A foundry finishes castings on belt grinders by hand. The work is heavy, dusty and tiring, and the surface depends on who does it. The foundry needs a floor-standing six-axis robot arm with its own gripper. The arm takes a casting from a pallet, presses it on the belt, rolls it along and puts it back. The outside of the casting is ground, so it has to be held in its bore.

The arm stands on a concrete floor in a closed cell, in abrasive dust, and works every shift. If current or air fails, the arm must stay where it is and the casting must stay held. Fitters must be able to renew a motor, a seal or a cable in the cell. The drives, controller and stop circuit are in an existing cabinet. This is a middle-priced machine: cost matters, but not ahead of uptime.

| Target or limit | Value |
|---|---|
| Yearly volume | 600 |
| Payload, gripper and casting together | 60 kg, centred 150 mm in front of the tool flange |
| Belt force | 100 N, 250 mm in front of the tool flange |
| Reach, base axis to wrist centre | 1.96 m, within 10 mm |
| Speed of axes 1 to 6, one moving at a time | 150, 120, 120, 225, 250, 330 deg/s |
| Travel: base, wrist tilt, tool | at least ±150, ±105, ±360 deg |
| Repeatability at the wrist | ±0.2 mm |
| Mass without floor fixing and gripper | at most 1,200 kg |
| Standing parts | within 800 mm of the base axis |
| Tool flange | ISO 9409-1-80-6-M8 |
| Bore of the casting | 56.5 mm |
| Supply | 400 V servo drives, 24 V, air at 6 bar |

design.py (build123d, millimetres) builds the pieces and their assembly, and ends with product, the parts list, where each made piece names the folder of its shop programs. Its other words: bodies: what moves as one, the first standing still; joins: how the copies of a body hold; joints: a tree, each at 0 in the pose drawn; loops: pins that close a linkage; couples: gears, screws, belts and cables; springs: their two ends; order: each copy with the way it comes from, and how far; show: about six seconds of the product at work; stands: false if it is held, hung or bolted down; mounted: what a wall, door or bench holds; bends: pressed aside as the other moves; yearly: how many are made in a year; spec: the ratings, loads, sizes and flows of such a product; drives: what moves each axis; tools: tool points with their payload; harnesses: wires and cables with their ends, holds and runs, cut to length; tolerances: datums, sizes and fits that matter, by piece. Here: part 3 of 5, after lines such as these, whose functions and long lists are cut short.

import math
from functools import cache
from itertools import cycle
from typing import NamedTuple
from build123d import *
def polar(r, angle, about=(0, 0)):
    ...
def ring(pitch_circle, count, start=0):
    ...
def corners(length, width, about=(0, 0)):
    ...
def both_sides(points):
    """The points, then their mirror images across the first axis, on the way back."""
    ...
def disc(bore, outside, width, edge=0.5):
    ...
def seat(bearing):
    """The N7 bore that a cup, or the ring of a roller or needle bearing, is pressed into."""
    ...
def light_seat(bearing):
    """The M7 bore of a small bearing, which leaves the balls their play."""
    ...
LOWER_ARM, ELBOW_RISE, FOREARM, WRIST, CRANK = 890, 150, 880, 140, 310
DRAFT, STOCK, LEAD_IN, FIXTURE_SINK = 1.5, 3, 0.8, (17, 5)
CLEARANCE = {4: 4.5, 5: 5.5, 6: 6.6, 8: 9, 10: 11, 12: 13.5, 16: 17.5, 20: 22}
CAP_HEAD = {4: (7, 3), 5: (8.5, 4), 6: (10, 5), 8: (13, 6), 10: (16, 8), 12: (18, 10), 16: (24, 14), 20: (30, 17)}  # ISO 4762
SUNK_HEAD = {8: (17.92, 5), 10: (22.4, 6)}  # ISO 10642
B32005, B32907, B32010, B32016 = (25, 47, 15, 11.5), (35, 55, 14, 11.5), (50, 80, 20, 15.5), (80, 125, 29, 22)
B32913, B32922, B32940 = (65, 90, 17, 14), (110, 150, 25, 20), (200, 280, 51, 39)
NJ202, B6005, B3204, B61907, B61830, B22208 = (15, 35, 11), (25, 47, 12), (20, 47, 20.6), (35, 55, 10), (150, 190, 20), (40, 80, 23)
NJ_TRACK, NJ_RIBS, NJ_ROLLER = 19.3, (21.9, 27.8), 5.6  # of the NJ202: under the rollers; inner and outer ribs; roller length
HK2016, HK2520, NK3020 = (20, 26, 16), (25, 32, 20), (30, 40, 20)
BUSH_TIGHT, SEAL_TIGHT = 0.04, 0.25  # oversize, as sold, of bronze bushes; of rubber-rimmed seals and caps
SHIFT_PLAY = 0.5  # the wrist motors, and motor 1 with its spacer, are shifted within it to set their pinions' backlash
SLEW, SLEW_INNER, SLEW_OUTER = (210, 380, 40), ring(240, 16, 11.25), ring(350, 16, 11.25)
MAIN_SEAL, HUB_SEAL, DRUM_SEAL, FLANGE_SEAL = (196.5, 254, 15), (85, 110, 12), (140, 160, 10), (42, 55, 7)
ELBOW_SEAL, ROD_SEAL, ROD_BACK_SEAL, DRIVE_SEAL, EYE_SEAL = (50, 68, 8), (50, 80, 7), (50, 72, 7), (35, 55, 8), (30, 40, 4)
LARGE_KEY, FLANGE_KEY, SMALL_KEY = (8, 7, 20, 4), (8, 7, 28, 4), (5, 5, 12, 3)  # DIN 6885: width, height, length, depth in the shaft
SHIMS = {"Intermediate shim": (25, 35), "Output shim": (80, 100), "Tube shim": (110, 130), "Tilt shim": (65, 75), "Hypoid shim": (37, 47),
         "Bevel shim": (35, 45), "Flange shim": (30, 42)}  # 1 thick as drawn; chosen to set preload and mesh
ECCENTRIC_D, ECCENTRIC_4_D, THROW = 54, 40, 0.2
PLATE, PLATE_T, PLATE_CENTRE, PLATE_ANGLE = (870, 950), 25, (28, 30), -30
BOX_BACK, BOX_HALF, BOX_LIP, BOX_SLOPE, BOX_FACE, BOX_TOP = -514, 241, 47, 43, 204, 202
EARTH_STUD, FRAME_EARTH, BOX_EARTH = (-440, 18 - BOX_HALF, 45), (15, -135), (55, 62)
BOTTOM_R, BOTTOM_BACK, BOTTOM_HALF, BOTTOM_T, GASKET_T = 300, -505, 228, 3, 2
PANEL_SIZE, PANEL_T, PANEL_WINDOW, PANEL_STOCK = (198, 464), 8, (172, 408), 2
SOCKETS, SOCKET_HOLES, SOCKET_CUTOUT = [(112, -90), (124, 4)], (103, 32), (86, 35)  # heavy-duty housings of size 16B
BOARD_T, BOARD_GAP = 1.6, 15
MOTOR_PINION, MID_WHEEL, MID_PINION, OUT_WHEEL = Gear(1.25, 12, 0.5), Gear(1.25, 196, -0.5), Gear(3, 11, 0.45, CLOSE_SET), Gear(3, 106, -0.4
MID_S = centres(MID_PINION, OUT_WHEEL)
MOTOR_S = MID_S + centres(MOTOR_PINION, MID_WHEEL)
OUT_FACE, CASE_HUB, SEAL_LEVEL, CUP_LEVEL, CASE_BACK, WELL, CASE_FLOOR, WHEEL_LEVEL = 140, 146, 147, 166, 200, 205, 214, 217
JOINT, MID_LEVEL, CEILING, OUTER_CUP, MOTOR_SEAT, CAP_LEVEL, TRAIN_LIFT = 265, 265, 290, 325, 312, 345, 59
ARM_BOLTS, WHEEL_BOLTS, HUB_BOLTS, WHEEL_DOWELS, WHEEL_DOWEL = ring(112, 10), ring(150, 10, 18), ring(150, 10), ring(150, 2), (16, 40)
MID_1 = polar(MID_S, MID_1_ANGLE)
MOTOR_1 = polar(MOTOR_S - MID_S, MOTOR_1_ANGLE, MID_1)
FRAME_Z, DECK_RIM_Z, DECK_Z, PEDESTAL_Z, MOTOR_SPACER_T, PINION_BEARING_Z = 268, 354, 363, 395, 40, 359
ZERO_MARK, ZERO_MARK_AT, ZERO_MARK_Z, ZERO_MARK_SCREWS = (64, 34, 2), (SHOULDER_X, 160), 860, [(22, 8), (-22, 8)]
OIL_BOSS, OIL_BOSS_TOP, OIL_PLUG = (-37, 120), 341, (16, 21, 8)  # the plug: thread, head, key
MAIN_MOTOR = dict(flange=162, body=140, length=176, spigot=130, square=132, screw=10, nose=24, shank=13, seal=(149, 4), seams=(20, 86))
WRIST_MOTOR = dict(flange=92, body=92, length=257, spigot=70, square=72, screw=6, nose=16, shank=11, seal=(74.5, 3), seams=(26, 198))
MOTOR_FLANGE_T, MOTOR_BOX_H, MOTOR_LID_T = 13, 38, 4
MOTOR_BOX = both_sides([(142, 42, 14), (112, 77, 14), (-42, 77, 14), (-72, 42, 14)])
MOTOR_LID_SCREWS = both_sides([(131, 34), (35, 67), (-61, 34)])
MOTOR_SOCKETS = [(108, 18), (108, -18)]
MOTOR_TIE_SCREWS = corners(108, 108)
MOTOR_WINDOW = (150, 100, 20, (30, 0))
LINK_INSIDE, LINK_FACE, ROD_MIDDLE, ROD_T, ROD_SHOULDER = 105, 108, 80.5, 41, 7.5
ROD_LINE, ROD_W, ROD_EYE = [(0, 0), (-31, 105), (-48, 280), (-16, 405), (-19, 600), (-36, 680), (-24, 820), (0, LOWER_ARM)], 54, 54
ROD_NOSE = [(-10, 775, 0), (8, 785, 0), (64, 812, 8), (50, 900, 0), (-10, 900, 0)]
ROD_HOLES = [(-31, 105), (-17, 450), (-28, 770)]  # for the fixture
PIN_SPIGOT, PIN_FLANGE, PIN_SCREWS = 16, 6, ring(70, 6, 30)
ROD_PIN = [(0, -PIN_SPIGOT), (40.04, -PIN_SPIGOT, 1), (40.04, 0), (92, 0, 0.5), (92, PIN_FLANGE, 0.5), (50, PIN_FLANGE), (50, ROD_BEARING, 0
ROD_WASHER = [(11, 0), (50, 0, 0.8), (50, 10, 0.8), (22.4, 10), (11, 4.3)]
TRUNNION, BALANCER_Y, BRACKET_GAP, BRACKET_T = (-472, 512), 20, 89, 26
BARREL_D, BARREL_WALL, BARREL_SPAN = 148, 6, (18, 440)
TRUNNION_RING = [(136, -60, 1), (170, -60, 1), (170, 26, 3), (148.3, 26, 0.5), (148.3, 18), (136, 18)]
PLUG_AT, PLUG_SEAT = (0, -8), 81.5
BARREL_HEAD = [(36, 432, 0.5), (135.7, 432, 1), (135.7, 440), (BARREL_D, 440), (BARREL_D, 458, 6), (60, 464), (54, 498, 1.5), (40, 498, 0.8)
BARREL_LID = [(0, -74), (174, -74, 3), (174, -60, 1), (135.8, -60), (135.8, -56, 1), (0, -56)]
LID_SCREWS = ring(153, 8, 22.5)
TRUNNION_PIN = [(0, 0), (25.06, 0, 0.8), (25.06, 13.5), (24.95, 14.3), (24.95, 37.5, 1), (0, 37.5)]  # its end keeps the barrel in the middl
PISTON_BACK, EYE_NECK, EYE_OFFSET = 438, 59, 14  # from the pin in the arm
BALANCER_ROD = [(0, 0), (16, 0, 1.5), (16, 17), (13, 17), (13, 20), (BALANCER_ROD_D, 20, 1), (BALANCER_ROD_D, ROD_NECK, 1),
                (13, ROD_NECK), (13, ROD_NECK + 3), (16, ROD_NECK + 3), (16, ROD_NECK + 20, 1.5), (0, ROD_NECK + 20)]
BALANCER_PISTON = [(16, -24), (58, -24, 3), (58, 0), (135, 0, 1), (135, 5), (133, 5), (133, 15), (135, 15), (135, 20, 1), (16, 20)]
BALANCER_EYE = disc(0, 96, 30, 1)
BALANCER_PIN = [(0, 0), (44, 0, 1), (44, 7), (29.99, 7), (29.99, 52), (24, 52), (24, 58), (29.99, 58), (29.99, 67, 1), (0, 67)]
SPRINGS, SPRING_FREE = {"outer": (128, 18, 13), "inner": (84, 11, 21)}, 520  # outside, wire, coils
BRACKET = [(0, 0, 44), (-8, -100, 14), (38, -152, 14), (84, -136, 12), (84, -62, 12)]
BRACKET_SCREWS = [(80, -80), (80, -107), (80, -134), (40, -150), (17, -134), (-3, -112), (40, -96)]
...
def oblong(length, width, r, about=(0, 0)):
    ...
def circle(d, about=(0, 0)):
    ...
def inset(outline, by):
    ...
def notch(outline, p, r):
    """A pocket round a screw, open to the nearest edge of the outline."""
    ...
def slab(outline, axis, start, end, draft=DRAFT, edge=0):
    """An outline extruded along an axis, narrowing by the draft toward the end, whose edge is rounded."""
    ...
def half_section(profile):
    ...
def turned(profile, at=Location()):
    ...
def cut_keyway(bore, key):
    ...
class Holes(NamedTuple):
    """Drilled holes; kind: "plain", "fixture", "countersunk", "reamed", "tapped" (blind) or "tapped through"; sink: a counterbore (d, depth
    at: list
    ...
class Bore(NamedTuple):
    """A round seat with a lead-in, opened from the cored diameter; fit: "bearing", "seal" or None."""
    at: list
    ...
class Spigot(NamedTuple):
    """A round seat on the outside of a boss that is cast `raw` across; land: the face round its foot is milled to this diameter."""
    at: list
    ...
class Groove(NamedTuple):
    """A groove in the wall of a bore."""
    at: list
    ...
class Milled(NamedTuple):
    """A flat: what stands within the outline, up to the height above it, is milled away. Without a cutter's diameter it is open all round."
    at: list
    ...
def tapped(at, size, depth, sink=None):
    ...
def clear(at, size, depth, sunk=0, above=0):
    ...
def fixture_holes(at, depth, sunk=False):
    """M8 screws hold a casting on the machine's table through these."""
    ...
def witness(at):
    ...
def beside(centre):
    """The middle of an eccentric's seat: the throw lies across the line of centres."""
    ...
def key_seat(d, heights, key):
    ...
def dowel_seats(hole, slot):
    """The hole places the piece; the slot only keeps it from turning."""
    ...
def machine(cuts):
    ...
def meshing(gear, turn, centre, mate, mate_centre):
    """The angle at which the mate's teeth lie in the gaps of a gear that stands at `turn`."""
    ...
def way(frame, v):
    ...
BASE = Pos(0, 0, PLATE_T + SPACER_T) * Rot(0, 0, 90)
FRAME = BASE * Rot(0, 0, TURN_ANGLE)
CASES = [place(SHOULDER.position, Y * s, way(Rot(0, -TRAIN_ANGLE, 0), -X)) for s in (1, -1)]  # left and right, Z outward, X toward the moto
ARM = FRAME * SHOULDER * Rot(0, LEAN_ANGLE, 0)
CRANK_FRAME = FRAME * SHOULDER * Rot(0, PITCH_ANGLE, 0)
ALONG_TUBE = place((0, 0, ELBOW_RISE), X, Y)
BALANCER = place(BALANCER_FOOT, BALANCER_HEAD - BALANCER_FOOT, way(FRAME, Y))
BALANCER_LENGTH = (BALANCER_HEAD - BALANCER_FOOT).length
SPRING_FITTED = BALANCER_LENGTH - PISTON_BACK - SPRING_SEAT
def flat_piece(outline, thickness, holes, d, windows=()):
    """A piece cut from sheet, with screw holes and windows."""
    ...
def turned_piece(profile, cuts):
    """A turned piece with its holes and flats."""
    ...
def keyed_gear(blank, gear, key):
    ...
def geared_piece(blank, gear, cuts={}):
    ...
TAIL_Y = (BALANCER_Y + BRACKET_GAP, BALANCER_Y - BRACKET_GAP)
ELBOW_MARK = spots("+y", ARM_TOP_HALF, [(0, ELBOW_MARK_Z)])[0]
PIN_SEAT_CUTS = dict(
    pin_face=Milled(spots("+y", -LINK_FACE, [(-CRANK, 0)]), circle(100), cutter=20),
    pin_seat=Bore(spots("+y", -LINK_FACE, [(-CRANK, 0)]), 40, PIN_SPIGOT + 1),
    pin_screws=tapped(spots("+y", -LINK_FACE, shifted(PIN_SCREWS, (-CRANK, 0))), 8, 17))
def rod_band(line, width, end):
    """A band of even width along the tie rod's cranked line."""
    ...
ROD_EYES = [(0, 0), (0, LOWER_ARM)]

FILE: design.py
@cache
def tie_rod_casting():
    with BuildPart() as rod:
        add(slab(rod_band(ROD_LINE, ROD_W, 8), "y", 0, ROD_T / 2 - 1, 3, 3))
        add(slab(rounded(ROD_NOSE), "y", 0, ROD_T / 2 - 3, 3))
        add([slab(circle(2 * ROD_EYE, p), "y", 0, ROD_T / 2 + STOCK, 3) for p in ROD_EYES])
        add(slab(rod_band([(-21, 70), *ROD_LINE[1:-2], (-25, 812)], ROD_W - 22, 13), "y", ROD_T / 2, 6, 12, 3), mode=Mode.SUBTRACT)
        add([slab(circle(64, p), "y", ROD_T / 2 + STOCK, 0, 2) for p in ROD_EYES], mode=Mode.SUBTRACT)
        mirror(about=Plane.XZ)
    return rod.part


TIE_ROD_CUTS = dict(
    fixture=fixture_holes(spots("+y", 6, ROD_HOLES), 12),
    eye_faces=Milled(on_sides(ROD_T / 2, ROD_EYES), circle(2 * ROD_EYE + 2)),
    bearing_seats=Bore(spots("+y", ROD_T / 2, ROD_EYES), seat(B22208), ROD_T - ROD_SHOULDER, 62),
    circlip_grooves=Groove(spots("+y", ROD_SHOULDER + B22208[2] + 2.65 - ROD_T / 2, ROD_EYES), 83.5, 2.65, B22208[1]),  # DIN 472 80 x 2.5
    seal_seats=Bore(spots("-y", -ROD_T / 2, ROD_EYES), ROD_BACK_SEAL[1], ROD_SHOULDER + 0.5, 62, "seal"))


def make_tie_rod():
    with BuildPart() as rod:
        add(tie_rod_casting())
        machine(TIE_ROD_CUTS)
    return rod.part


ROD_PIN_CUTS = dict(
    end_screw=tapped(spots("+z", ROD_PIN[-1][1]), 10, 18),
    flange_screws=Holes(spots("+z", PIN_FLANGE, PIN_SCREWS), CLEARANCE[8], PIN_FLANGE, "countersunk", (SUNK_HEAD[8][0], 0, 0.5)))


def make_tie_rod_pin():
    return turned_piece(ROD_PIN, ROD_PIN_CUTS)


def make_tie_rod_washer():
    return turned(ROD_WASHER)


# ================================================================ balancer
def sleeve(bore, outside, start, end):
    with BuildPart() as tube:
        with BuildSketch(Plane.XY.offset(start)):
            Circle(outside / 2)
            if bore:
                Circle(bore / 2, mode=Mode.SUBTRACT)
        extrude(amount=end - start)
    return tube.part


TRUNNION_RING_CUTS = dict(
    pin_seats=Holes(spots("+x", 85) + spots("-x", -85), 25, 20, "reamed"),
    inspection_plug=Holes(spots("+y", PLUG_SEAT, [PLUG_AT]), 36, 17, "tapped through", (46, 0, 4), 1.5),
    lid_screws=tapped(spots("-z", TRUNNION_RING[0][1], LID_SCREWS), 8, 22))
BARREL_LID_CUTS = dict(screws=clear(spots("-z", BARREL_LID[0][1], LID_SCREWS), 8, 14, 7), breather=Holes(spots("-z", BARREL_LID[0][1]), 20, 18, "tapped through", fine_pitch=1.5))
BALANCER_EYE_CUTS = dict(
    bearing_seat=Bore(spots("+z", 30, [(-EYE_OFFSET, 0)]), seat(NK3020), 30.5),
    rod_face=Milled(spots("+x", EYE_NECK - EYE_OFFSET, [(0, 15)]), oblong(40, 34, 1)),
    rod_thread=tapped(spots("+x", EYE_NECK - EYE_OFFSET, [(0, 15)]), 16, 23),
    nipple=tapped(spots("-x", -47.5, [(0, 15)]), 6, 7, (10, 0, 1)),
    grease_way=Holes(spots("-x", -40, [(0, 15)]), 3, 7))
BALANCER_PIN_CUTS = dict(puller_thread=tapped(spots("-z", 0), 8, 12))


def make_barrel():
    return sleeve(BARREL_D - 2 * BARREL_WALL, BARREL_D, *BARREL_SPAN)


def make_barrel_head():
    return turned(BARREL_HEAD)


def make_trunnion_ring():
    return turned_piece(TRUNNION_RING, TRUNNION_RING_CUTS)


def make_trunnion_pin():
    return turned(TRUNNION_PIN)


def make_barrel_lid():
    return turned_piece(BARREL_LID, BARREL_LID_CUTS)


def make_balancer_rod():
    return turned(BALANCER_ROD)


def make_balancer_piston():
    return turned(BALANCER_PISTON)


def make_balancer_eye():
    return turned_piece(BALANCER_EYE, BALANCER_EYE_CUTS)


def make_balancer_pin():
    return turned_piece(BALANCER_PIN, BALANCER_PIN_CUTS)


def coil_spring(outside, wire, coils):
    return sleeve(outside - 2 * wire, outside, 0, SPRING_FITTED)


def make_outer_spring():
    return coil_spring(*SPRINGS["outer"])


def make_inner_spring():
    return coil_spring(*SPRINGS["inner"])


@cache
def bracket_casting(side):
    with BuildPart() as bracket:
        add(slab(wrapped(handed(BRACKET, side)), "z", -STOCK, BRACKET_T - 6, 2, 3))
        add([slab(circle(82), "z", 10, BRACKET_T - 1, 4, 2), slab(circle(64), "z", 10, BRACKET_T + 2, 4, 1.5)])
        add(slab(rounded(handed(BRACKET_POCKET, side)), "z", BRACKET_T - 5, BRACKET_T - 11, 20), mode=Mode.SUBTRACT)
    return bracket.part


def bracket_cuts(side):
    top = spots("+x", BRACKET[0][2] - 0.2, [(0, 8.5)], Rot(0, 0, -side * NIPPLE_ANGLE))
    return dict(
        nipple=tapped(top, 6, 7),
        grease_way=Holes([top[0] * Pos(0, 0, -10)], 3, 19),
        joint_face=Milled(spots("-z", 0), wrapped(handed(BRACKET, -side), 1)),
        bush_seat=Bore(spots("-z", 0), 32, 20),
        screws=clear(spots("+z", BRACKET_T - 6, handed(BRACKET_SCREWS, side)), 8, BRACKET_T - 6, 8))


def bracket(side):
    with BuildPart() as piece:
        add(bracket_casting(side))
        machine(bracket_cuts(side))
    return piece.part


def make_left_bracket():
    return bracket(1)


def make_right_bracket():
    return bracket(-1)

# ================================================================ upper arm
@cache
def elbow_casting():
    with BuildPart() as ear:
        add(slab(wrapped(EAR), "y", EAR_INNER, EAR_SECTION[1][0], edge=5))
        add(slab(rounded(EAR_SECTION), "x", -100, 200, 0), mode=Mode.INTERSECT)
        add([slab(wrapped(rib), "y", EAR_INNER + 1, EAR_SECTION[1][0] - 1, edge=3) for rib in EAR_RIBS])
        add(slab(circle(EAR_BOSS), "y", EAR_INNER + 10, EAR_FACE + STOCK, 3))
    with BuildPart() as case:
        with BuildSketch(Plane.XY.offset(FLARE_X)):
            add(wrapped([(0, 0, NOSE_D / 2 - 2), (MID_4[0] / 3, MID_4[1] / 3, NOSE_D / 2 - 19)]))
        with BuildSketch(Plane.XY.offset(GEAR_FLOOR_X - 4)):
            add(wrapped(GEAR_CASE, -2))
        with BuildSketch(Plane.XY.offset(GEAR_JOINT_X - STOCK)):
            add(wrapped(GEAR_CASE))
        loft(ruled=True)
    with BuildPart() as housing:
        add(turned([(0, -40), (NOSE_D, -40), (NOSE_D, NOSE_X + STOCK, 6), (0, NOSE_X + STOCK)], ALONG_TUBE))
        add(case.part.moved(ALONG_TUBE))
        add(slab(wrapped([(0, 0, 59), (*polar(70, 210), 55)]), "y", -EAR_INNER - 1, EAR_INNER + 1, 0), mode=Mode.SUBTRACT)  # clears the lower arm, stretched out
        add([ear.part, ear.part.mirror(Plane.XZ)])
        add(slab(oblong(*EAR_TAB), "y", EAR_INNER + 4, EAR_INNER + 30, 2, 2))
        add(slab(rounded(LEVER), "y", -LINK_INSIDE, -LEVER_Y, edge=4))
        add(slab(rounded(LEVER_POCKET), "y", -LEVER_Y - 1, -LEVER_FLOOR, 25), mode=Mode.SUBTRACT)
        add(slab(rounded(LEVER_INNER_POCKET), "y", 1 - LINK_INSIDE, -LINK_FACE, 25), mode=Mode.SUBTRACT)
        add(slab(rounded(LEVER_RIB), "z", *LEVER_RIB_Z))
        add(slab(oblong(*CASE_PAD), "y", CASE_PAD_Y - 7, CASE_PAD_Y, 15))
        add(slab(oblong(*VALVE_PAD, 10, VALVE_PAD_AT), "y", 60, VALVE_PAD_Y + STOCK))
        add(slab(wrapped(GEAR_ROOM), "z", GEAR_JOINT_X - STOCK, GEAR_FLOOR_X, 1, 2).moved(ALONG_TUBE), mode=Mode.SUBTRACT)
        add([turned(ELBOW_ROOM, ALONG_TUBE), slab(circle(60), "y", -LEVER_Y - 1, LEVER_Y, 0)], mode=Mode.SUBTRACT)
    return housing.part


VALVE_PLATE_SCREWS, SIDE_COVER_SCREWS, VALVE_SCREWS = corners(116, 76), corners(54, 76), [(0, 30), (0, -30)]
ELBOW_CUTS = dict(
    case_fixture=fixture_holes(spots("-z", GEAR_JOINT_X, CASE_HOLES, ALONG_TUBE), 85, True),
    lever_fixture=fixture_holes(spots("-y", -LEVER_FLOOR, LEVER_HOLES), LEVER_FLOOR - LINK_INSIDE + 1),
    joint_face=Milled([ALONG_TUBE * Pos(0, 0, GEAR_JOINT_X) * Rot(180, 0, 0)], wrapped(handed(GEAR_CASE, 1), 2)),
    rear_bearing_seat=Bore(spots("-z", GEAR_FLOOR_X, within=ALONG_TUBE), seat(B32922), REAR_CUP_X - GEAR_FLOOR_X, 136),
    intermediate_seat=Bore(spots("-z", GEAR_FLOOR_X, [beside(MID_4)], ALONG_TUBE), ECCENTRIC_4_D, NJ202[2]),
    intermediate_relief=Bore(spots("-z", GEAR_FLOOR_X + NJ202[2], [MID_4], ALONG_TUBE), 28, 1, fit=None),
    cover_screws=tapped(spots("-z", GEAR_JOINT_X, GEAR_SCREWS, ALONG_TUBE), 8, 19),
    cover_dowels=Holes(spots("-z", GEAR_JOINT_X, GEAR_DOWELS, ALONG_TUBE), 8, 12, "reamed"),
    nose_face=Milled(spots("+z", NOSE_X, within=ALONG_TUBE), circle(NOSE_D + 2)),
    seal_seat=Bore(spots("+z", NOSE_X, within=ALONG_TUBE), DRUM_SEAL[1], 11, 136, "seal"),
    front_bearing_seat=Bore(spots("+z", NOSE_X - 11, within=ALONG_TUBE), seat(B32922), NOSE_X - 11 - FRONT_CUP_X, 136),
    ear_faces=Milled(on_sides(EAR_FACE, [(0, 0)]), circle(EAR_BOSS + 2), CASE_PAD_Y - EAR_FACE, 20),
    elbow_bearing_seats=Bore(on_sides(EAR_FACE, [(0, 0)]), seat(B32010), EAR_FACE - EAR_CUP, 60),
    dust_seal_seats=Bore(on_sides(EAR_CUP, [(0, 0)]), ELBOW_SEAL[1], EAR_CUP - EAR_INNER + 0.5, 60, "seal"),
    **PIN_SEAT_CUTS,
    zero_dots=witness(spots("+y", EAR_INNER + 30, [EAR_DOT]) + spots("+z", ELBOW_RISE + NOSE_D / 2, [(NOSE_X - 8, 0)])),
    valve_pad=Milled(spots("+y", VALVE_PAD_Y, [VALVE_PAD_AT]), oblong(VALVE_PAD[0] + 2, VALVE_PAD[1] + 6, 10.5), 12, 20),
    plate_screws=tapped(spots("+y", VALVE_PAD_Y, shifted(VALVE_PLATE_SCREWS, VALVE_PLATE_AT) + shifted(SIDE_COVER_SCREWS, SIDE_COVER_AT)), 6, 13))


def make_elbow_housing():
    with BuildPart() as housing:
        add(elbow_casting())
        machine(ELBOW_CUTS)
    return housing.part


WRIST_MOTOR_SQUARE = corners(WRIST_MOTOR["square"], WRIST_MOTOR["square"])


@cache
def motor_plate_casting():
    with BuildPart() as cover:
        add(slab(wrapped(GEAR_CASE), "z", GEAR_JOINT_X + STOCK, MOTOR_X - STOCK, 2, 7))
        add([slab(oblong(94, 94, 12, p), "z", GEAR_JOINT_X + STOCK, MOTOR_X - STOCK) for p in WRIST_MOTORS])
        add(slab(wrapped(GEAR_ROOM), "z", GEAR_JOINT_X + STOCK, GEAR_CEILING_X, 2, 2), mode=Mode.SUBTRACT)
    return cover.part


MOTOR_PLATE_CUTS = dict(
    fixture=fixture_holes(spots("+z", GEAR_JOINT_X, CASE_HOLES) + spots("-z", MOTOR_X, CASE_HOLES), 18, True),
    joint_face=Milled(spots("+z", GEAR_JOINT_X), wrapped(GEAR_CASE, 10)),
    intermediate_seat=Bore(spots("+z", GEAR_CEILING_X, [beside(MID_4)]), ECCENTRIC_4_D, NJ202[2]),
    intermediate_relief=Bore(spots("+z", GEAR_CEILING_X - NJ202[2], [MID_4]), 28, 1, fit=None),
    **dowel_seats(*spots("+z", GEAR_JOINT_X, GEAR_DOWELS[::-1])),
    motor_face=Milled(spots("-z", MOTOR_X), wrapped(handed(GEAR_CASE, 1), 10)),
    motor_registers=Bore(spots("-z", MOTOR_X, WRIST_MOTORS), WRIST_MOTOR["spigot"] + SHIFT_PLAY, GEAR_CEILING_X - MOTOR_X + 0.5, fit="seal"),
    motor_screws=tapped(spots("-z", MOTOR_X, [p for m in WRIST_MOTORS for p in shifted(WRIST_MOTOR_SQUARE, m)]), 6, 11),
    oil_plugs=Holes(spots("-z", MOTOR_X, GEAR_PLUGS), 16, GEAR_CEILING_X - MOTOR_X, "tapped through", fine_pitch=1.5),
    clamp_screw=tapped([place((*polar(134.7, ELBOW_CLAMP_ANGLE), -139), (*polar(1, ELBOW_CLAMP_ANGLE), 0), -Z)], 6, 9),
    cover_screws=clear(spots("-z", MOTOR_X, GEAR_SCREWS), 8, GEAR_JOINT_X - MOTOR_X, 9))


def make_axis_4_cover():
    with BuildPart() as cover:
        add(motor_plate_casting())
        machine(MOTOR_PLATE_CUTS)
    return cover.part


STUB_SHAFT_CUTS = dict(puller_threads=tapped(spots("+z", STUB_THREAD[0], ring(34, 2)), 8, 14))
WHEEL_4_CUTS = dict(tube_screws=clear(spots("+z", 24, WHEEL_4_BOLTS), 8, 24, 9))
MID_SHAFT_4_CUTS = dict(key_seat=key_seat(15, [86.5], SMALL_KEY))
OUTER_SHAFT_CUTS = dict(key_seats=key_seat(35, [WHEEL_5_X + KEY_INSET, OUTER_END - KEY_INSET], SMALL_KEY))
INNER_SHAFT_CUTS = dict(key_seats=key_seat(20, [WHEEL_6_X + KEY_INSET, INNER_END - KEY_INSET], SMALL_KEY), end_screw=tapped(spots("-z", WHEEL_6_X), 8, 17))


def make_stub_shaft():
    return turned_piece(STUB_SHAFT, STUB_SHAFT_CUTS)


def make_axis_4_wheel():
    return geared_piece(WHEEL_4_BLANK, WHEEL_4, WHEEL_4_CUTS)


def make_axis_4_shaft():
    return geared_piece(MID_SHAFT_4, MID_PINION_4, MID_SHAFT_4_CUTS)


def make_axis_4_intermediate_wheel():
    return keyed_gear(MID_4_BLANK, MID_WHEEL_4, SMALL_KEY)


def make_axis_4_pinion():
    return geared_piece(PINION_4_BLANK, PINION_4)


def make_axis_5_pinion():
    return geared_piece(PINION_5_BLANK, PINION_5)


def make_axis_6_pinion():
    return geared_piece(PINION_6_BLANK, PINION_6)


def make_axis_5_wheel():
    return keyed_gear(WHEEL_5_BLANK, WHEEL_5, SMALL_KEY)


def make_axis_6_wheel():
    return keyed_gear(WHEEL_6_BLANK, WHEEL_6, SMALL_KEY)


def make_outer_shaft_gear():
    return keyed_gear(OUTER_GEAR_BLANK, WRIST_GEAR, SMALL_KEY)


def make_inner_shaft_gear():
    return keyed_gear(INNER_GEAR_BLANK, WRIST_GEAR, SMALL_KEY)


def make_axis_5_side_gear():
    return keyed_gear(SIDE_GEAR_5_BLANK, WRIST_GEAR, SMALL_KEY)


def make_axis_6_side_gear():
    return keyed_gear(SIDE_GEAR_6_BLANK, WRIST_GEAR, SMALL_KEY)


def make_outer_drive_shaft():
    return turned_piece(OUTER_SHAFT, OUTER_SHAFT_CUTS)


def make_inner_drive_shaft():
    return turned_piece(INNER_SHAFT, INNER_SHAFT_CUTS)


MOTOR_BACK_SCREWS = [(34, 0), (-34, 0)]


@cache
def motor_box_casting():
    with BuildPart() as box:
        add(slab(rounded(WRIST_BOX), "z", -BOX_DEPTH, 0, 1, 3))
        add(slab(inset(rounded(WRIST_BOX), BOX_WALL), "z", -BOX_DEPTH, -BOX_WALL), mode=Mode.SUBTRACT)
        add([slab(circle(13, p), "z", -BOX_WALL + 1, -BOX_DEPTH, 0) for p in BOX_SCREWS])
        add([slab(oblong(44, 50, 6, p), "z", -BOX_WALL, 0, 3) for p in WRIST_MOTORS] + [slab(circle(32.6, BOX_GLAND), "z", -BOX_WALL, 0, 2)], mode=Mode.SUBTRACT)
    return box.part


MOTOR_BOX_CUTS = dict(
    motor_screws=clear(spots("-z", -BOX_WALL, [p for m in WRIST_MOTORS for p in shifted(MOTOR_BACK_SCREWS, m)]), 5, BOX_WALL),
    earth_stud=Holes(spots("+z", 0, [BOX_EARTH]), 6, BOX_WALL, "tapped through"),
    lid_screws=tapped(spots("-z", -BOX_DEPTH, BOX_SCREWS), 5, 14))


def make_motor_box():
    with BuildPart() as box:
        add(motor_box_casting())
        machine(MOTOR_BOX_CUTS)
    return box.part


def make_motor_box_gasket():
    return flat_piece(rounded(WRIST_BOX), GASKET_T, BOX_SCREWS, CLEARANCE[5], [scale(rounded(WRIST_BOX), 0.82, about=(20, 0, 0))])


def make_motor_box_lid():
    return flat_piece(rounded(WRIST_BOX), BOX_LID_T, BOX_SCREWS, CLEARANCE[5])


VALVE_PLATE_CUTS = dict(valve_screws=Holes(spots("+z", VALVE_PLATE[2], VALVE_SCREWS), 4, VALVE_PLATE[2], "tapped through"))


def make_valve_plate():
    with BuildPart() as plate:
        add(flat_piece(oblong(*VALVE_PLATE[:2], 10), VALVE_PLATE[2], VALVE_PLATE_SCREWS, CLEARANCE[6]))
        machine(VALVE_PLATE_CUTS)
    return plate.part


SIDE_COVER_CUTS = dict(recess=Milled(spots("+z", SIDE_COVER[2] - 1.5), oblong(*SIDE_COVER_RECESS), 1.5, 8))


def make_side_cover():
    with BuildPart() as cover:
        add(flat_piece(oblong(*SIDE_COVER[:2], 10), SIDE_COVER[2], SIDE_COVER_SCREWS, CLEARANCE[6]))
        machine(SIDE_COVER_CUTS)
    return cover.part


def neck(grow=0):
    return wrapped([(NECK_SPREAD, 0, NECK_R), (-NECK_SPREAD, 0, NECK_R)], grow)


def wrist_lugs():
    """One lug for each pair of the wrist's screws, widening toward its root."""
    pairs = [(a, b) if Vector(*a).cross(Vector(*b)).Z > 0 else (b, a) for a, b in zip(WRIST_BOLTS[::2], WRIST_BOLTS[1::2])]
    return [wrapped([(*a, 12), (*b, 12), (0.25 * (a[0] + b[0]), 0.25 * (a[1] + b[1]), 32)]) for a, b in pairs]


@cache
def tube_body():
    back = TUBE_END - TUBE_FLANGE_T
    with BuildPart() as tube:
        with BuildSketch(Plane.XY.offset(TUBE_FLARE)):
            add(wrapped([(1, 0, 68), (-1, 0, 68)]))
        with BuildSketch(Plane.XY.offset(back)):
            add(neck(-3))
        loft()
        add(slab(neck(), "z", back, TUBE_END + STOCK, 0))
        for lug in wrist_lugs():
            add(slab(lug, "z", TUBE_END + STOCK, TUBE_END - TUBE_LUG, edge=2))
        add(slab(circle(*TUBE_BOSS), "x", 68, 74.5, 10, 1))
        revolve(half_section(TUBE_OUTSIDE), Axis.Z)
    return tube.part


@cache
def tube_casting():
    with BuildPart() as tube:
        add(tube_body())
        revolve(half_section(TUBE_CORE), Axis.Z, mode=Mode.SUBTRACT)
    return tube.part


TUBE_CUTS = dict(
    wheel_screws=tapped(spots("-z", TUBE_TURNED[0][1], WHEEL_4_BOLTS), 8, 18),
    wrist_dowels=Holes(spots("+z", TUBE_END, WRIST_DOWELS), 8, 11, "reamed"),
    zero_dot=witness(spots("+y", 72.8, [(0, NOSE_X + 12)])),
    wrist_screws=clear(spots("-z", TUBE_END - TUBE_LUG, WRIST_BOLTS), 10, TUBE_LUG))


def make_tube():
    with BuildPart() as tube:
        add(tube_casting())
        revolve(half_section(TUBE_TURNED), Axis.Z, mode=Mode.INTERSECT)
        machine(TUBE_CUTS)
    return tube.part


# ================================================================ wrist
HYPOIDS = [(HYPOID_Y, -HYPOID_DROP), (-HYPOID_Y, -HYPOID_DROP)]


@cache
def wrist_casting():
    slot = both_sides([(150, 200, 0), (*polar(200, 120, polar(25, 210)), 0), (*polar(40, 120, polar(25, 210)), 0)])  # the flange's neck swings 120 each way
    with BuildPart() as housing:
        for x, spread, r in WRIST_WAIST:
            with BuildSketch(Plane.YZ.offset(x)):
                add(wrapped([(spread, 0, r), (-spread, 0, r)]))
        loft(ruled=True)
        for lug in wrist_lugs():
            add(slab(lug, "x", WRIST_JOINT - STOCK, WRIST_JOINT + 30, 0, 6))
        add(slab(wrapped(LEFT_CHEEK), "y", DRUM_Y, WRIST_COVER_Y - 2, edge=10))
        add(slab(circle(2 * DRUM_R + 4), "y", DRUM_Y - 1, WRIST_COVER_Y + STOCK))
        add(slab(oblong(HOSE_PLATE[0] + 6, HOSE_PLATE[1], 6, HOSE_PLATE_AT), "y", DRUM_Y + 20, WRIST_COVER_Y + STOCK))
        add(slab(circle(2 * CHEEK_R + 4), "y", 0, DRUM_Y))
        add(turned(RIGHT_CHEEK, place((0, 0, 0), -Y, X)))
        add(slab(oblong(170, 12, 5, (-140, 0)), "y", -70, -NECK_R - NECK_SPREAD - 1, 3, 2))
        add(slab(oblong(72, 12, 5, (-190, 0)), "y", 70, WRIST_COVER_Y, 3, 1))
        add(slab(rounded(slot), "y", -SLOT_HALF, SLOT_HALF, 0), mode=Mode.SUBTRACT)
        add(turned(WRIST_ROOM, place((0, 0, 0), Y, X)), mode=Mode.SUBTRACT)
        add(slab(wrapped(GEAR_POCKET), "x", WRIST_JOINT - STOCK, GEAR_POCKET_X, 1), mode=Mode.SUBTRACT)
        add(slab(rounded(NECK_ROOM), "x", WRIST_JOINT - STOCK, -92, 1), mode=Mode.SUBTRACT)
    return housing.part


GEAR_POCKET = [(0, 0, 40), (*HYPOIDS[1], 34), (*HYPOIDS[0], 34)]
WRIST_CUTS = dict(
    fixture=fixture_holes(spots("+y", WRIST_COVER_Y - 2, NECK_HOLES), 110, True),
    fixture_exits=Holes(spots("-y", -56, NECK_HOLES), 8.5, 52, "fixture", (FIXTURE_SINK[0], 0, 26)),
    cover_face=Milled(spots("+y", WRIST_COVER_Y), wrapped([(0, 0, DRUM_R + 4), (-150, 40, 16), (-150, -40, 16)])),
    wheel_chamber=Bore(spots("+y", WRIST_COVER_Y), 200, WRIST_COVER_Y - 62, 150, "seal"),
    seal_seats=Bore(spots("+y", 62), DRUM_SEAL[1], 62 - CARRIER_SEAT, 150, "seal"),
    cover_screws=tapped(spots("+y", WRIST_COVER_Y, WRIST_COVER_SCREWS), 6, 15),
    hose_plate_screws=tapped(spots("+y", WRIST_COVER_Y, shifted(HOSE_PLATE_SCREWS, HOSE_PLATE_AT)), 6, 14),
    cap_face=Milled(spots("-y", -WRIST_CAP_Y), circle(116), cutter=20),
    cap_seat=Bore(spots("-y", -WRIST_CAP_Y), 80, 10, fit="seal"),
    bevel_bearing_seat=Bore(spots("-y", 10 - WRIST_CAP_Y), seat(B32005), WRIST_CAP_Y - 10 + TAIL_CUP),
    hub_passage=Bore(spots("-y", TAIL_CUP), 41, 5, fit=None),
    zero_dot=witness(spots("+z", CHEEK_R + 1, [(0, SLOT_HALF + 5)])),
    **dowel_seats(*spots("-x", WRIST_JOINT, WRIST_DOWELS)),
    joint_face=Milled(spots("-x", WRIST_JOINT), neck(22)),
    o_ring_groove=Milled(spots("-x", WRIST_JOINT + 1.6), neck(-3.5).cut(neck(-6.5)).face(), 1.6, 2.5),
    pinion_bearing_seats=Bore(spots("-x", GEAR_POCKET_X, HYPOIDS), light_seat(B3204), HYPOID_SEAT_X - GEAR_POCKET_X),
    pinion_grooves=Groove(spots("-x", HYPOID_CLIP_X - 1.85, HYPOIDS), 49.5, 1.85, B3204[1]),
    needle_seats=Bore(spots("-x", HYPOID_SEAT_X, HYPOIDS), seat(HK2520), NEEDLE_X - HYPOID_SEAT_X),
    pinion_tunnels=Holes(spots("-x", NEEDLE_X, HYPOIDS), 23, 60),
    tube_screws=tapped(spots("-x", WRIST_JOINT, WRIST_BOLTS), 10, 18))


def make_wrist_housing():
    with BuildPart() as housing:
        add(wrist_casting())
        machine(WRIST_CUTS)
    return housing.part


WRIST_COVER_CUTS = dict(screws=clear(spots("+z", 7, WRIST_COVER_SCREWS), 6, 7), oil_plug=Holes(spots("+z", 24, [(0, -45)]), 16, 28, "tapped through", fine_pitch=1.5))


def make_wrist_cover():
    return turned_piece(WRIST_COVER, WRIST_COVER_CUTS)


TILT_CUTS = dict(
    front_seat=Bore(spots("+x", 64), seat(B32907), 64 - FRONT_CUP, above=6),
    front_passage=Bore(spots("+x", FRONT_CUP), 47, 18, fit=None),
    rear_seat=Bore(spots("-x", -64), seat(B32005), 64 + REAR_CUP, above=6),
    rear_passage=Bore(spots("-x", REAR_CUP), 39, 6, fit=None),
    zero_dots=witness([p for angle, z in TILT_DOTS for p in spots("+x", DRUM_SEAL[0] / 2, [(0, z)], Rot(0, 0, angle))]),
    wheel_screws=tapped(spots("+z", 66, TILT_BOLTS), 8, 16))


def bevel_room():
    return [slab(wrapped(BEVEL_ROOM), "x", 8, BEVEL_ROOM_X, 0, 3), slab(oblong(*BEVEL_WAY), "z", -6, 40, 0)]


CARRIER_CUTS = dict(pinion_notch=Milled(spots("-x", -48.5, [(HYPOID_DROP, CARRIER_SEAT - 2)]), oblong(24, 44, 6.5), 32, 12))


def make_bearing_carrier():
    return turned_piece(CARRIER, CARRIER_CUTS)


def make_bevel_spacer():
    return turned(BEVEL_SPACER)


def make_tilt_housing():
    with BuildPart() as drum:
        revolve(half_section(TILT_DRUM), Axis.Z)
        add(bevel_room(), mode=Mode.SUBTRACT)
        machine(TILT_CUTS)
    return drum.part


FLANGE_SHAFT_CUTS = dict(
    key_seat=key_seat(30, [sum(BEVEL_HUB) / 2], FLANGE_KEY),
    zero_dot=witness(spots("+y", FLANGE_SEAL[0] / 2, [(0, 74)])),
    tool_screws=Holes(spots("+z", WRIST, TOOL_BOLTS), 8, 19, "tapped through"),
    tool_dowel=Holes(spots("+z", WRIST, [TOOL_DOWEL]), 8, 12, "reamed"))


def make_flange_shaft():
    return turned_piece(FLANGE_SHAFT, FLANGE_SHAFT_CUTS)


HOSE_PLATE_CUTS = dict(clamp_stud=Holes(spots("+z", HOSE_PLATE[2]), 6, HOSE_PLATE[2], "tapped through"))


def make_hose_plate():
    with BuildPart() as plate:
        add(flat_piece(oblong(*HOSE_PLATE[:2], 5), HOSE_PLATE[2], HOSE_PLATE_SCREWS, CLEARANCE[6]))
        machine(HOSE_PLATE_CUTS)
    return plate.part


# ================================================================ gripper: disc springs draw the rod in, and the rubber sleeve swells in the bore of the work; air lets it go
def slanted_passage(start, finish):
    """Drilled from inside the bore, through its open end."""
    line = Vector(finish) - Vector(start)
    return Holes([place(Vector(start) - line.normalized() * 4, -line)], 2.5, round(line.length) + 4)


ADAPTER_CUTS = dict(
    flange_room=Bore(spots("-z", ADAPTER[0][1]), 102, 13, fit=None),
    flange_spigot=Spigot(spots("-z", -5), 49.9, 5, 102),
    lid_seat=Bore(spots("+z", 34), LID_RIM, 34 - LID_SEAT, fit=None),
    flange_screws=clear(spots("+z", LID_SEAT, TOOL_BOLTS), 8, LID_SEAT, 12),
    dowel=Holes(spots("-z", 0, [TOOL_DOWEL]), 8, 12, "reamed"),
    cylinder_screws=tapped(spots("+z", 34, CYLINDER_SCREWS), 6, 14))
CYLINDER_CUTS = dict(
    adapter_screws=clear(spots("+z", 70, CYLINDER_SCREWS), 6, 36, 7),
    mandrel_screws=tapped(spots("+z", 90, MANDREL_SCREWS), 6, 14),
    air_port=tapped(spots("+x", 68, [(0, AIR_PORT_Z)]), 5, 6, (12, 0, 2)),
    air_passage=Holes(spots("+x", 62, [(0, AIR_PORT_Z)]), 3, 5),
    air_slant=slanted_passage((GRIP_BORE / 2, 0, 43), (60, 0, AIR_PORT_Z)),
    vent_port=tapped(spots("-y", -68, [(0, VENT_Z)]), 5, 6, (10, 0, 2)),
    vent_passage=Holes(spots("-y", -62, [(0, VENT_Z)]), 3, 5.5),
    vent_riser=Holes(spots("-z", 34, [(0, -56)]), 3, 30),
    vent_slant=slanted_passage((0, -GRIP_BORE / 2, 58), (0, -56, 62)))
DRAW_ROD_CUTS = dict(nose_screw=tapped(spots("+z", DRAW_ROD[-1][1]), 8, 16))
GRIP_PISTON_CUTS = dict(rod_thread=tapped(spots("+z", GRIP_PISTON[-1][1]), 12, 19))
MANDREL_CUTS = dict(screws=clear(spots("+z", 98, MANDREL_SCREWS), 6, 8))


def make_gripper_adapter():
    return turned_piece(ADAPTER, ADAPTER_CUTS)


def make_gripper_cylinder():
    return turned_piece(CYLINDER, CYLINDER_CUTS)


def make_gripper_piston():
    return turned_piece(GRIP_PISTON, GRIP_PISTON_CUTS)


def make_gripper_lid():
    return turned(GRIP_LID)


def make_mandrel():
    return turned_piece(MANDREL, MANDREL_CUTS)


def make_draw_rod():
    return turned_piece(DRAW_ROD, DRAW_ROD_CUTS)


def make_mandrel_nose():
    return turned(GRIP_NOSE)


# ================================================================ bought parts
@cache
def cap_screw(d, length):
    head, socket = CAP_HEAD[d]
    with BuildPart() as screw:
        revolve(half_section([(0, -length), (d, -length, 0.5), (d, 0), (head, 0), (head, d, d / 10), (0, d)]), Axis.Z)
        with BuildSketch(Plane.XY.offset(d)):
            RegularPolygon(socket / 2, 6, major_radius=False)
        extrude(amount=-0.55 * d, mode=Mode.SUBTRACT)
    return screw.part

def with_hexagon(profile, flats, start, end, mode=Mode.ADD):
    with BuildPart() as part:
        revolve(half_section(profile), Axis.Z)
        with BuildSketch(Plane.XY.offset(start)):
            RegularPolygon(flats / 2, 6, major_radius=False)
            if profile[0][0]:
                Circle(profile[0][0] / 2, mode=Mode.SUBTRACT)
        extrude(amount=end - start, mode=mode)
    return part.part


def anchor_bolt():  # without its length and its sleeve in the floor
    return with_hexagon([(0, -PLATE_T), (16, -PLATE_T), (16, 0), (30, 0), (30, 3), (0, 3)], 24, 3, 13)


@cache
def countersunk_screw(d, length):
    head, socket = SUNK_HEAD[d]
    return with_hexagon([(0, -length), (d, -length, d / 10), (d, (d - head) / 2), (head, 0), (0, 0)], socket, -0.44 * d, 0, Mode.SUBTRACT)


def dog_screw():  # ISO 4028 M8x16
    return with_hexagon([(0, -16), (5.5, -16), (5.5, -12), (8, -12, 0.6), (8, 0, 0.6), (0, 0)], 4, -5, 0, Mode.SUBTRACT)


def floor_anchor():  # without its length in the floor
    return with_hexagon([(0, -PLATE_T), (20, -PLATE_T), (20, 0), (56, 0), (56, 5), (20, 5), (20, 34, 1.5), (0, 34)], 30, 5, 22)


def screw_plug(d, head, socket, height=4):  # DIN 908
    return with_hexagon([(0, -12), (d, -12, 1), (d, 0), (head, 0), (head, height, 0.5), (0, height)], socket, height - 7, height, Mode.SUBTRACT)


def vent_plug():  # without its baffle and filter
    with BuildPart() as plug:
        add(screw_plug(*OIL_PLUG))
        Hole(1.5)
    return plug.part


def earth_stud():
    """The ring terminal lies between its two nuts."""
    shank = [(0, -6), (6, -6, 0.5), (6, 14, 0.5), (0, 14)]
    with BuildPart() as stud:
        add([with_hexagon(shank, 10, 0, 5), with_hexagon(shank, 10, 6, 11)])
    return stud.part


def board_spacer():
    with BuildPart() as spacer:
        add(with_hexagon([(0, -PANEL_T), (5, -PANEL_T, 0.4), (5, 0), (0, 0)], 8, 0, BOARD_GAP))
        add(sleeve(0, 5, BOARD_GAP - 9, BOARD_GAP), mode=Mode.SUBTRACT)
    return spacer.part


def wheel_dowel():  # ISO 8734, at the middle of m6
    return turned(disc(0, WHEEL_DOWEL[0] + 0.012, WHEEL_DOWEL[1], 1.5))


def dowel():  # ISO 2338 8x20
    return turned(disc(0, 8, 20, 0.8))


def parallel_key(key):
    with BuildPart() as bar:
        with BuildSketch():
            SlotOverall(key[2], key[0])
        extrude(amount=key[1])
    return bar.part


TAPER_LEAN = 12


@cache
def taper_cup(size):
    """Its back lies on z = 0."""
    bore, outside, _, width = size
    small = outside - 0.2 * (outside - bore) - width * math.tan(math.radians(TAPER_LEAN))
    return turned([(small, 0), (outside, 0, 0.8), (outside, width), (small + 2 * width * math.tan(math.radians(TAPER_LEAN)), width)])


@cache
def taper_cone(size):
    bore, outside, overall, width = size
    wall, roller = outside - bore, 0.115 * (outside - bore)
    pitch = (outside - 0.2 * wall) / 2 - (roller + 0.04) / math.cos(math.radians(TAPER_LEAN))
    with BuildPart() as cone:
        revolve(half_section([(bore, 0.5), (bore + 0.3 * wall, 0.5), (bore + 0.55 * wall, overall), (bore, overall, 0.8)]), Axis.Z)
        with PolarLocations(pitch, min(20, int(2 * pitch / roller))), Locations(Location((0, 0, width / 2), (0, TAPER_LEAN, 0))):
            Cylinder(roller, 0.8 * width)
    return cone.part


@cache
def outer_ring(size):
    bore, outside, width = size
    with BuildPart() as race:
        revolve(half_section(disc(outside - 0.35 * (outside - bore), outside, width)), Axis.Z)
        with Locations((0, 0, width / 2)):
            Torus((outside + bore) / 4, 0.14 * (outside - bore) + 0.04, mode=Mode.SUBTRACT)
    return race.part


@cache
def inner_ring(size):
    """With its balls or rollers and cage as one ring"""
    bore, outside, width = size
    with BuildPart() as race:
        revolve(half_section(disc(bore, bore + 0.35 * (outside - bore), width)), Axis.Z)
        with Locations((0, 0, width / 2)):
            Torus((outside + bore) / 4, 0.14 * (outside - bore))
    return race.part


def nj_outer_ring():
    """With the rollers and cage that its two ribs keep as one ring"""
    _, outside, width = NJ202
    rib, under = (width - NJ_ROLLER) / 2, NJ_TRACK + 0.04
    return turned([(NJ_RIBS[1], 0), (outside, 0, 0.5), (outside, width, 0.5), (NJ_RIBS[1], width), (NJ_RIBS[1], width - rib), (under, width - rib, 0.3), (under, rib, 0.3), (NJ_RIBS[1], rib)])


def nj_inner_ring():
    """Its one rib lies on z = 0; the other end slides into the rollers."""
    bore, _, width = NJ202
    rib = (width - NJ_ROLLER) / 2 - 0.04
    return turned([(bore, 0, 0.5), (NJ_RIBS[0], 0), (NJ_RIBS[0], rib), (NJ_TRACK, rib), (NJ_TRACK, width, 0.5), (bore, width, 0.5)])


@cache
def bush(size, oversize=0):
    bore, outside, width = size
    return turned(disc(bore + 0.04, outside + oversize, width, 0.4))


SLEW_RACE, SLEW_ROLLER, SLEW_SINK = 297, 16, 13
SLEW_THREADS = Holes(spots("-z", 0, SLEW_INNER), 12, SLEW[2], "tapped through")
SLEW_HOLES = Holes(spots("-z", 0, SLEW_OUTER), 14, SLEW[2], sink=(20, SLEW_SINK, 0))


def slewing_ring(side, rim, holes):
    race, middle = SLEW_RACE + 0.06 * side, SLEW[2] / 2
    vee = [(race, 0), (race, middle - SLEW_ROLLER / 2), (race + SLEW_ROLLER, middle), (race, middle + SLEW_ROLLER / 2), (race, SLEW[2])]
    return turned_piece([(rim, 0, 1), *vee, (rim, SLEW[2], 1)], dict(screws=holes))


@cache
def lip_seal(size):
    """Its air side lies on z = 0."""
    bore, outside, width = size
    at = lambda across, along: (bore + across * (outside + SEAL_TIGHT - bore), along * width)
    return turned([at(0.2, 0), at(0.93, 0), at(1, 0.1), at(1, 1), at(0.76, 1), at(0.72, 0.28), at(0.34, 0.28), at(0.34, 0.95), at(0.2, 0.95), at(0, 0.75), at(0, 0.68), at(0.2, 0.28)])


def end_cap(d, depth):
    """A rubber-rimmed steel cap; its outside lies on z = 0."""
    return turned([(0, 0), (d + SEAL_TIGHT, 0, 0.8), (d + SEAL_TIGHT, -depth, 0.5), (d - 5, -depth), (d - 5, -2), (0, -2)])


def lock_nut(d, outside, width):  # DIN 981
    with BuildPart() as nut:
        revolve(half_section(disc(d, outside, width, 0.8)), Axis.Z)
        with PolarLocations(outside / 2, 4):
            Box(5, 6, 3 * width, mode=Mode.SUBTRACT)
    return nut.part


def shim(name):
    bore, outside = SHIMS[name]
    return sleeve(bore + 0.2, outside - 0.2, 0, 1)


def circlip(bore, outside, thickness):
    with BuildPart() as clip:
        add(sleeve(bore, outside, 0, thickness))
        with Locations((-outside / 2, 0, 0)):
            Box(outside / 2, bore / 5, 6, mode=Mode.SUBTRACT)
    return clip.part


def guide_band():
    with BuildPart() as band:
        add(sleeve(BALANCER_PISTON[5][0], 135.9, 0, 9.7))
        with Locations((66, 0, 5)):
            Box(10, 4, 12, mode=Mode.SUBTRACT)
    return band.part


def o_ring(bore, cord):
    with BuildPart() as seal:
        Torus((bore + cord) / 2, cord / 2)
    return seal.part


def wrist_o_ring():
    """A 2 mm cord laid along its groove, from which it stands 0.4 proud."""
    with BuildPart() as seal:
        extrude(neck(-4).cut(neck(-6)).face().moved(up(-0.4)), 2, dir=Z)
        fillet(seal.edges().filter_by(Axis.Z, reverse=True), 0.9)
    return seal.part


def motor_room(motor):
    """Stator diameter, and where stator, brake and resolver end."""
    end = motor["length"] - (34 if motor is MAIN_MOTOR else 18)
    return motor["body"] - 16, end - 48, end - 18, end


def motor_threads(motor):
    return Holes(spots("+z", motor["length"], MOTOR_LID_SCREWS if motor is MAIN_MOTOR else MOTOR_BACK_SCREWS), 5, 12, "tapped through")


def motor_screws(motor):
    return clear(spots("+z", MOTOR_FLANGE_T, corners(motor["square"], motor["square"])), motor["screw"], MOTOR_FLANGE_T)


def motor_case(motor):
    """The flange lies on z = 0 and the shaft points to -z."""
    room, _, _, end = motor_room(motor)
    (bore, cord), half, length = motor["seal"], motor["body"] / 2, motor["length"]
    octagon = lambda cut: rounded(both_sides([(half, half - cut, 3), (half - cut, half, 3), (cut - half, half, 3), (-half, half - cut, 3)]))
    section = octagon(0.36 * half if motor is MAIN_MOTOR else 11)
    with BuildPart() as case:
        extrude(section, length)
        add([slab(circle(4 * half).cut(inset(section, 0.8)).face(), "z", z - 1, z, 0) for z in motor["seams"]], mode=Mode.SUBTRACT)
        if motor is MAIN_MOTOR:
            shield = motor["seams"][1] + 4
            add([slab(notch(section, p, 10), "z", shield, length - MOTOR_BOX_H, 0) for p in MOTOR_TIE_SCREWS], mode=Mode.SUBTRACT)
            add([cap_screw(6, 5).moved(Pos(*p, shield)) for p in MOTOR_TIE_SCREWS])
            extrude(oblong(motor["flange"], motor["flange"], 16), MOTOR_FLANGE_T)
            add(slab(rounded(MOTOR_BOX), "z", length, length - MOTOR_BOX_H, 3, 3))
            add(slab(oblong(*MOTOR_WINDOW), "z", length, end + 4, 0), mode=Mode.SUBTRACT)
            add([slab(circle(22, p), "z", length - MOTOR_BOX_H, length - MOTOR_BOX_H - 10, 0) for p in MOTOR_SOCKETS])
        else:
            add([slab(oblong(22, 22, 4, p), "z", MOTOR_FLANGE_T, length, 0) for p in corners(82, 82)], mode=Mode.SUBTRACT)
            add([slab(oblong(22, 13, 1, (0, y)), "z", length, length + 8, 0) for y in (12, -12)])
        revolve(half_section([(0, 0), (0, -4), (motor["spigot"] - 0.02, -4, 0.6), (motor["spigot"] - 0.02, 0)]), Axis.Z)
        add([sleeve(bore - 0.8, bore + 2 * cord + 0.8, 0, 0.8 * cord), sleeve(0, room, MOTOR_FLANGE_T + 2, end), sleeve(0, 2 * motor["shank"] + 0.06, -4, end)], mode=Mode.SUBTRACT)
        machine(dict(flange=motor_screws(motor), back=motor_threads(motor)))
    return case.part


def motor_rotor(motor):
    room, stator, _, end = motor_room(motor)
    shaft, nose, core = 2 * motor["shank"], -motor["nose"], round(0.56 * room)
    socket = nose + 2 * motor["shank"] + 3
    return turned([(0, socket), (motor["shank"], socket), (motor["shank"], nose), (shaft, nose, 0.5), (shaft, 15.2), (shaft + 8, 15.2), (shaft + 8, 28), (core, 28), (core, stator - 12), (shaft, stator - 12), (shaft, end - 0.2), (0, end - 0.2)])


def motor_stator(motor):
    room, stator, _, _ = motor_room(motor)
    gap = round(0.56 * room) + 1.5
    return turned([(gap, 28), (gap + 6, 28), (gap + 6, 17, 3), (room - 8, 17, 3), (room - 8, 28), (room, 28), (room, stator - 12), (room - 8, stator - 12), (room - 8, stator - 1, 3), (gap + 6, stator - 1, 3), (gap + 6, stator - 12), (gap, stator - 12)])


def motor_brake(motor):
    room, stator, brake, _ = motor_room(motor)
    return turned([(2 * motor["shank"] + 0.06, stator + 1), (room - 14, stator + 1), (room - 14, stator + 9), (room, stator + 9), (room, brake), (2 * motor["shank"] + 0.06, brake)])


def motor_resolver(motor):
    return sleeve(2 * motor["shank"] + 0.6, 52, *motor_room(motor)[2:])


def nut_thread(nut_face):
    return nut_face + 0.5, nut_face - HYPOID_NUT[2] - 0.5


def hypoid_pinion(nut_face, heel, toe):
    """Its teeth are drawn as their cone"""
    shoulder, (run_out, tail) = HYPOID_BEARING_X + B3204[2], nut_thread(nut_face)
    profile = [(0, tail), (20, tail, 0.5), (20, run_out), (20.02, run_out + 0.5), (20.02, shoulder), (25, shoulder), (25, NEEDLE_X - 1, 1), (21, NEEDLE_X - 1), (21, heel), (17, toe, 1), (0, toe)]
    return turned_piece(profile, dict(key_seat=key_seat(20, [nut_face + KEY_INSET], SMALL_KEY)))


def tilt_hypoid_wheel():
    profile = [(100, 66, 0.8), (148, 66), (148, 65), (196, 66), (196, 80, 2), (100, 80)]
    return turned_piece(profile, dict(screws=clear(spots("+z", 80, TILT_BOLTS), 8, 14)))


def splines(start, end, play=0):
    count, minor, major, width = SPLINE
    with BuildPart() as shaft:
        with BuildSketch(Plane.XY.offset(start)):
            with PolarLocations(minor / 2, count):
                Rectangle(major - minor + 2, width + play)
            Circle(major / 2 + 10 * play, mode=Mode.INTERSECT)
            Circle((minor + play) / 2)
        extrude(amount=end - start)
    return shaft.part


def turn_hypoid_wheel():
    top, bottom = HEAD_CUP - 0.5, TAIL_CUP + 0.5
    with BuildPart() as wheel:
        revolve(half_section([(0, top), (44, top), (44, -71.5), (108, -71.5), (108, -65), (148, -66), (148, -79, 2), (39, -79), (39, bottom), (0, bottom)]), Axis.Z)
        add(splines(bottom, top, 0.02), mode=Mode.SUBTRACT)
    return wheel.part


def bevel_pinion():
    """Module 4.5, 15 teeth; they are drawn as their cone"""
    with BuildPart() as pinion:
        revolve(half_section([(0, -27.5), (45.5, -27.5), (67.2, -40.5), (59, -44), (44, -44), (44, -45), (35.02, -45), (35.02, HEAD_CUP, 0.5), (25.02, HEAD_CUP),
                              (25.02, -99), (25, -99.5), (25, -108.5, 1), (0, -108.5)]), Axis.Z)
        add(splines(TAIL_CUP + 1.5, HEAD_CUP))
    return pinion.part


def bevel_wheel():
    back, front = BEVEL_HUB
    with BuildPart() as wheel:
        revolve(half_section([(30, front, 0.5), (48, front, 1), (48, -23), (54.9, -23), (80.7, -33.75), (73.6, back), (30, back)]), Axis.Z)
        cut_keyway(30, FLANGE_KEY)
    return wheel.part


def disc_springs():
    """The discs stand back to back and edge to edge."""
    count, bore, outside, thickness = DISC_SPRINGS
    pitch = (SPRING_CEILING - PISTON_TOP) / count
    with BuildPart() as stack:
        for k in range(count):
            (a, flat_a), (b, flat_b) = ((bore, bore + 2), (outside, outside - 2))[::1 if k % 2 else -1]
            low, high = k * pitch, (k + 1) * pitch
            revolve(half_section([(a, low), (flat_a, low), (b, high - thickness), (b, high), (flat_b, high), (a, low + thickness)]), Axis.Z)
    return stack.part


def grease_nipple():  # DIN 71412 A M6
    return with_hexagon([(0, -5), (6, -5, 0.5), (6, 0), (5, 0), (5, 6), (6.5, 7), (6.5, 10, 1.5), (0, 10)], 7, 0, 3)


def cable_clamp(d, height, lean=0):
    """A rubber-lined clamp on a stem with an M6 stud; the cable runs along X, rising by the lean."""
    with BuildPart() as clamp:
        add(sleeve(0, 12, 0, height))
        with Locations(Location((0, 0, height), (0, 90 - lean, 0))):
            Cylinder(d / 2 + 3, 16)
            Cylinder(d / 2, 60, mode=Mode.SUBTRACT)
        add(sleeve(0, 6, -6, 0))
    return clamp.part


def panel_socket():
    with BuildPart() as housing:
        extrude(oblong(114, 43, 4), 4)
        extrude(oblong(92, 41, 4), 28)
        extrude(oblong(78, 32, 2), -PANEL_T - 6)
        machine(dict(screws=clear(spots("+z", 4, corners(*SOCKET_HOLES)), 4, 4)))
    return housing.part


def plug_hood():
    """The hood with its two locking levers, and its gland with a saddle clamp."""
    with BuildPart() as hood:
        add([slab(rounded([(-47, 0, 0), (47, 0, 0), (47, 40, 6), (20, 62, 20), (-47, 62, 5)]), "y", 0, y, 1, 3) for y in (21.5, -21.5)])
        add([slab(oblong(10, 26, 4, (x, 13)), "y", -24.5, 24.5, 0) for x in (-30, 30)])
        add([slab(oblong(76, 7, 3, (0, 12)), "y", 21 * s, 27 * s, 0, 1) for s in (1, -1)])
        gland = place((-47, 0, 38), -X, Z)
        add(with_hexagon([(0, -2), (32, -2), (32, 44, 5), (0, 44)], 36, 4, 14).moved(gland))
        add(slab(oblong(20, 44, 3), "z", 28, 38, 0).moved(gland))
        add([slab(circle(7, (y, 33)), "x", 9, 13, 0, 1).moved(gland) for y in (18, -18)])
    return hood.part


REGULATOR_BODY = Pos(-6, 26, 80) * Rot(0, BOX_SLOPE, 0)  # it hangs plumb


def air_regulator():
    """Knob, body and filter bowl, on an outlet stem that a nut holds in the panel."""
    with BuildPart() as unit:
        add(with_hexagon([(0, -26), (12, -26), (12, -15), (16, -15), (16, 0), (18, 0), (18, 88, 2), (0, 88)], 22, 0, 9))
        add(slab(oblong(42, 44, 5), "z", -22, 18, 0, 3).moved(REGULATOR_BODY))
        add(turned([(0, -118), (34, -118, 6), (34, -34), (38, -34), (38, 0), (28, 0), (28, 50, 3), (0, 50)], REGULATOR_BODY))
        add(with_hexagon([(0, 0), (14, 0), (14, 56, 1), (0, 56)], 17, 22, 32).moved(REGULATOR_BODY * place((0, 0, -8), Y)))
        add(slab(circle(13, (0, 48)), "z", -8, -34, 0).moved(REGULATOR_BODY))
    return unit.part


def solenoid_valve():
    with BuildPart() as valve:
        add(slab(oblong(44, 76, 2), "z", 0, 26, 0, 1))
        add(slab(oblong(30, 34, 3, (0, 54)), "z", 2, 34, 0, 2))
        add(slab(circle(13, (-14, 14)), "x", -38, 38, 0))
        add([slab(circle(11, (y, 14)), "x", 20, 36, 0) for y in (-30, 2)])
        machine(dict(screws=clear(spots("+z", 26, VALVE_SCREWS), 4, 26)))
    return valve.part


# ================================================================ where the pieces sit
def up(z):
    return Pos(0, 0, z)


def spin(angle):
    return Rot(0, 0, angle)


def angle_in(frame, other):
    x = way(frame.inverse() * other, X)
    return math.degrees(math.atan2(x.Y, x.X))


def at_heads(frame, holes):
    return [frame * p for p in holes.heads]


def eccentric_at(frame, centre):
    return frame * Pos(*beside(centre)) * spin(math.degrees(math.atan2(centre[1], centre[0])))


FLIP = Rot(180, 0, 0)

# the three large gear trains: axis 1, axis 2 (left), axis 3 (right)
TRAINS = [FRAME * up(TRAIN_LIFT), FRAME * CASES[0], FRAME * CASES[1]]
SIDES = TRAINS[1:]
MID_AT, MOTOR_AT = [MID_1, (MID_S, 0), (MID_S, 0)], [MOTOR_1, (MOTOR_S, 0), (MOTOR_S, 0)]
OUT_TURNS = [angle_in(t, link) for t, link in zip(TRAINS, (BASE, ARM, CRANK_FRAME))]
MID_TURNS = [meshing(OUT_WHEEL, a, (0, 0), MID_PINION, p) for a, p in zip(OUT_TURNS, MID_AT)]
OUTPUTS = [t * spin(a) for t, a in zip(TRAINS, OUT_TURNS)]
MIDS = [t * Pos(*p) * spin(a) for t, p, a in zip(TRAINS, MID_AT, MID_TURNS)]
PINIONS = [t * Pos(*q) * spin(meshing(MID_WHEEL, a, p, MOTOR_PINION, q)) * up(MID_LEVEL - 1) for t, p, q, a in zip(TRAINS, MID_AT, MOTOR_AT, MID_TURNS)]
MOTORS = [FRAME * Pos(*MOTOR_1, PEDESTAL_Z + MOTOR_SPACER_T) * spin(180)] + [t * Pos(MOTOR_S, 0, MOTOR_SEAT) for t in SIDES]
MID_FOOT = WELL - B32005[2]
ECCENTRICS = [eccentric_at(t, p) * q for t, p in zip(TRAINS, MID_AT) for q in (up(MID_FOOT), up(CEILING + B32005[2]) * Rot(0, 180, 0))]
ZERO_MARKS = [FRAME * Pos(*p, ZERO_MARK_Z) * spin(a) for p, a in zip(both_sides([ZERO_MARK_AT]), (0, 180))] + [ARM * ELBOW_MARK]
BRACKETS = [FRAME * spots(w, y, [TRUNNION])[0] for w, y in zip(("+y", "-y"), TAIL_Y)]
TRUNNIONS = [BALANCER * p for p in TRUNNION_RING_CUTS["pin_seats"].at]
PISTON = BALANCER * up(BALANCER_LENGTH - PISTON_BACK)
ROD_EYE_AT = BALANCER * place((0, 0, BALANCER_LENGTH), X, -Z)
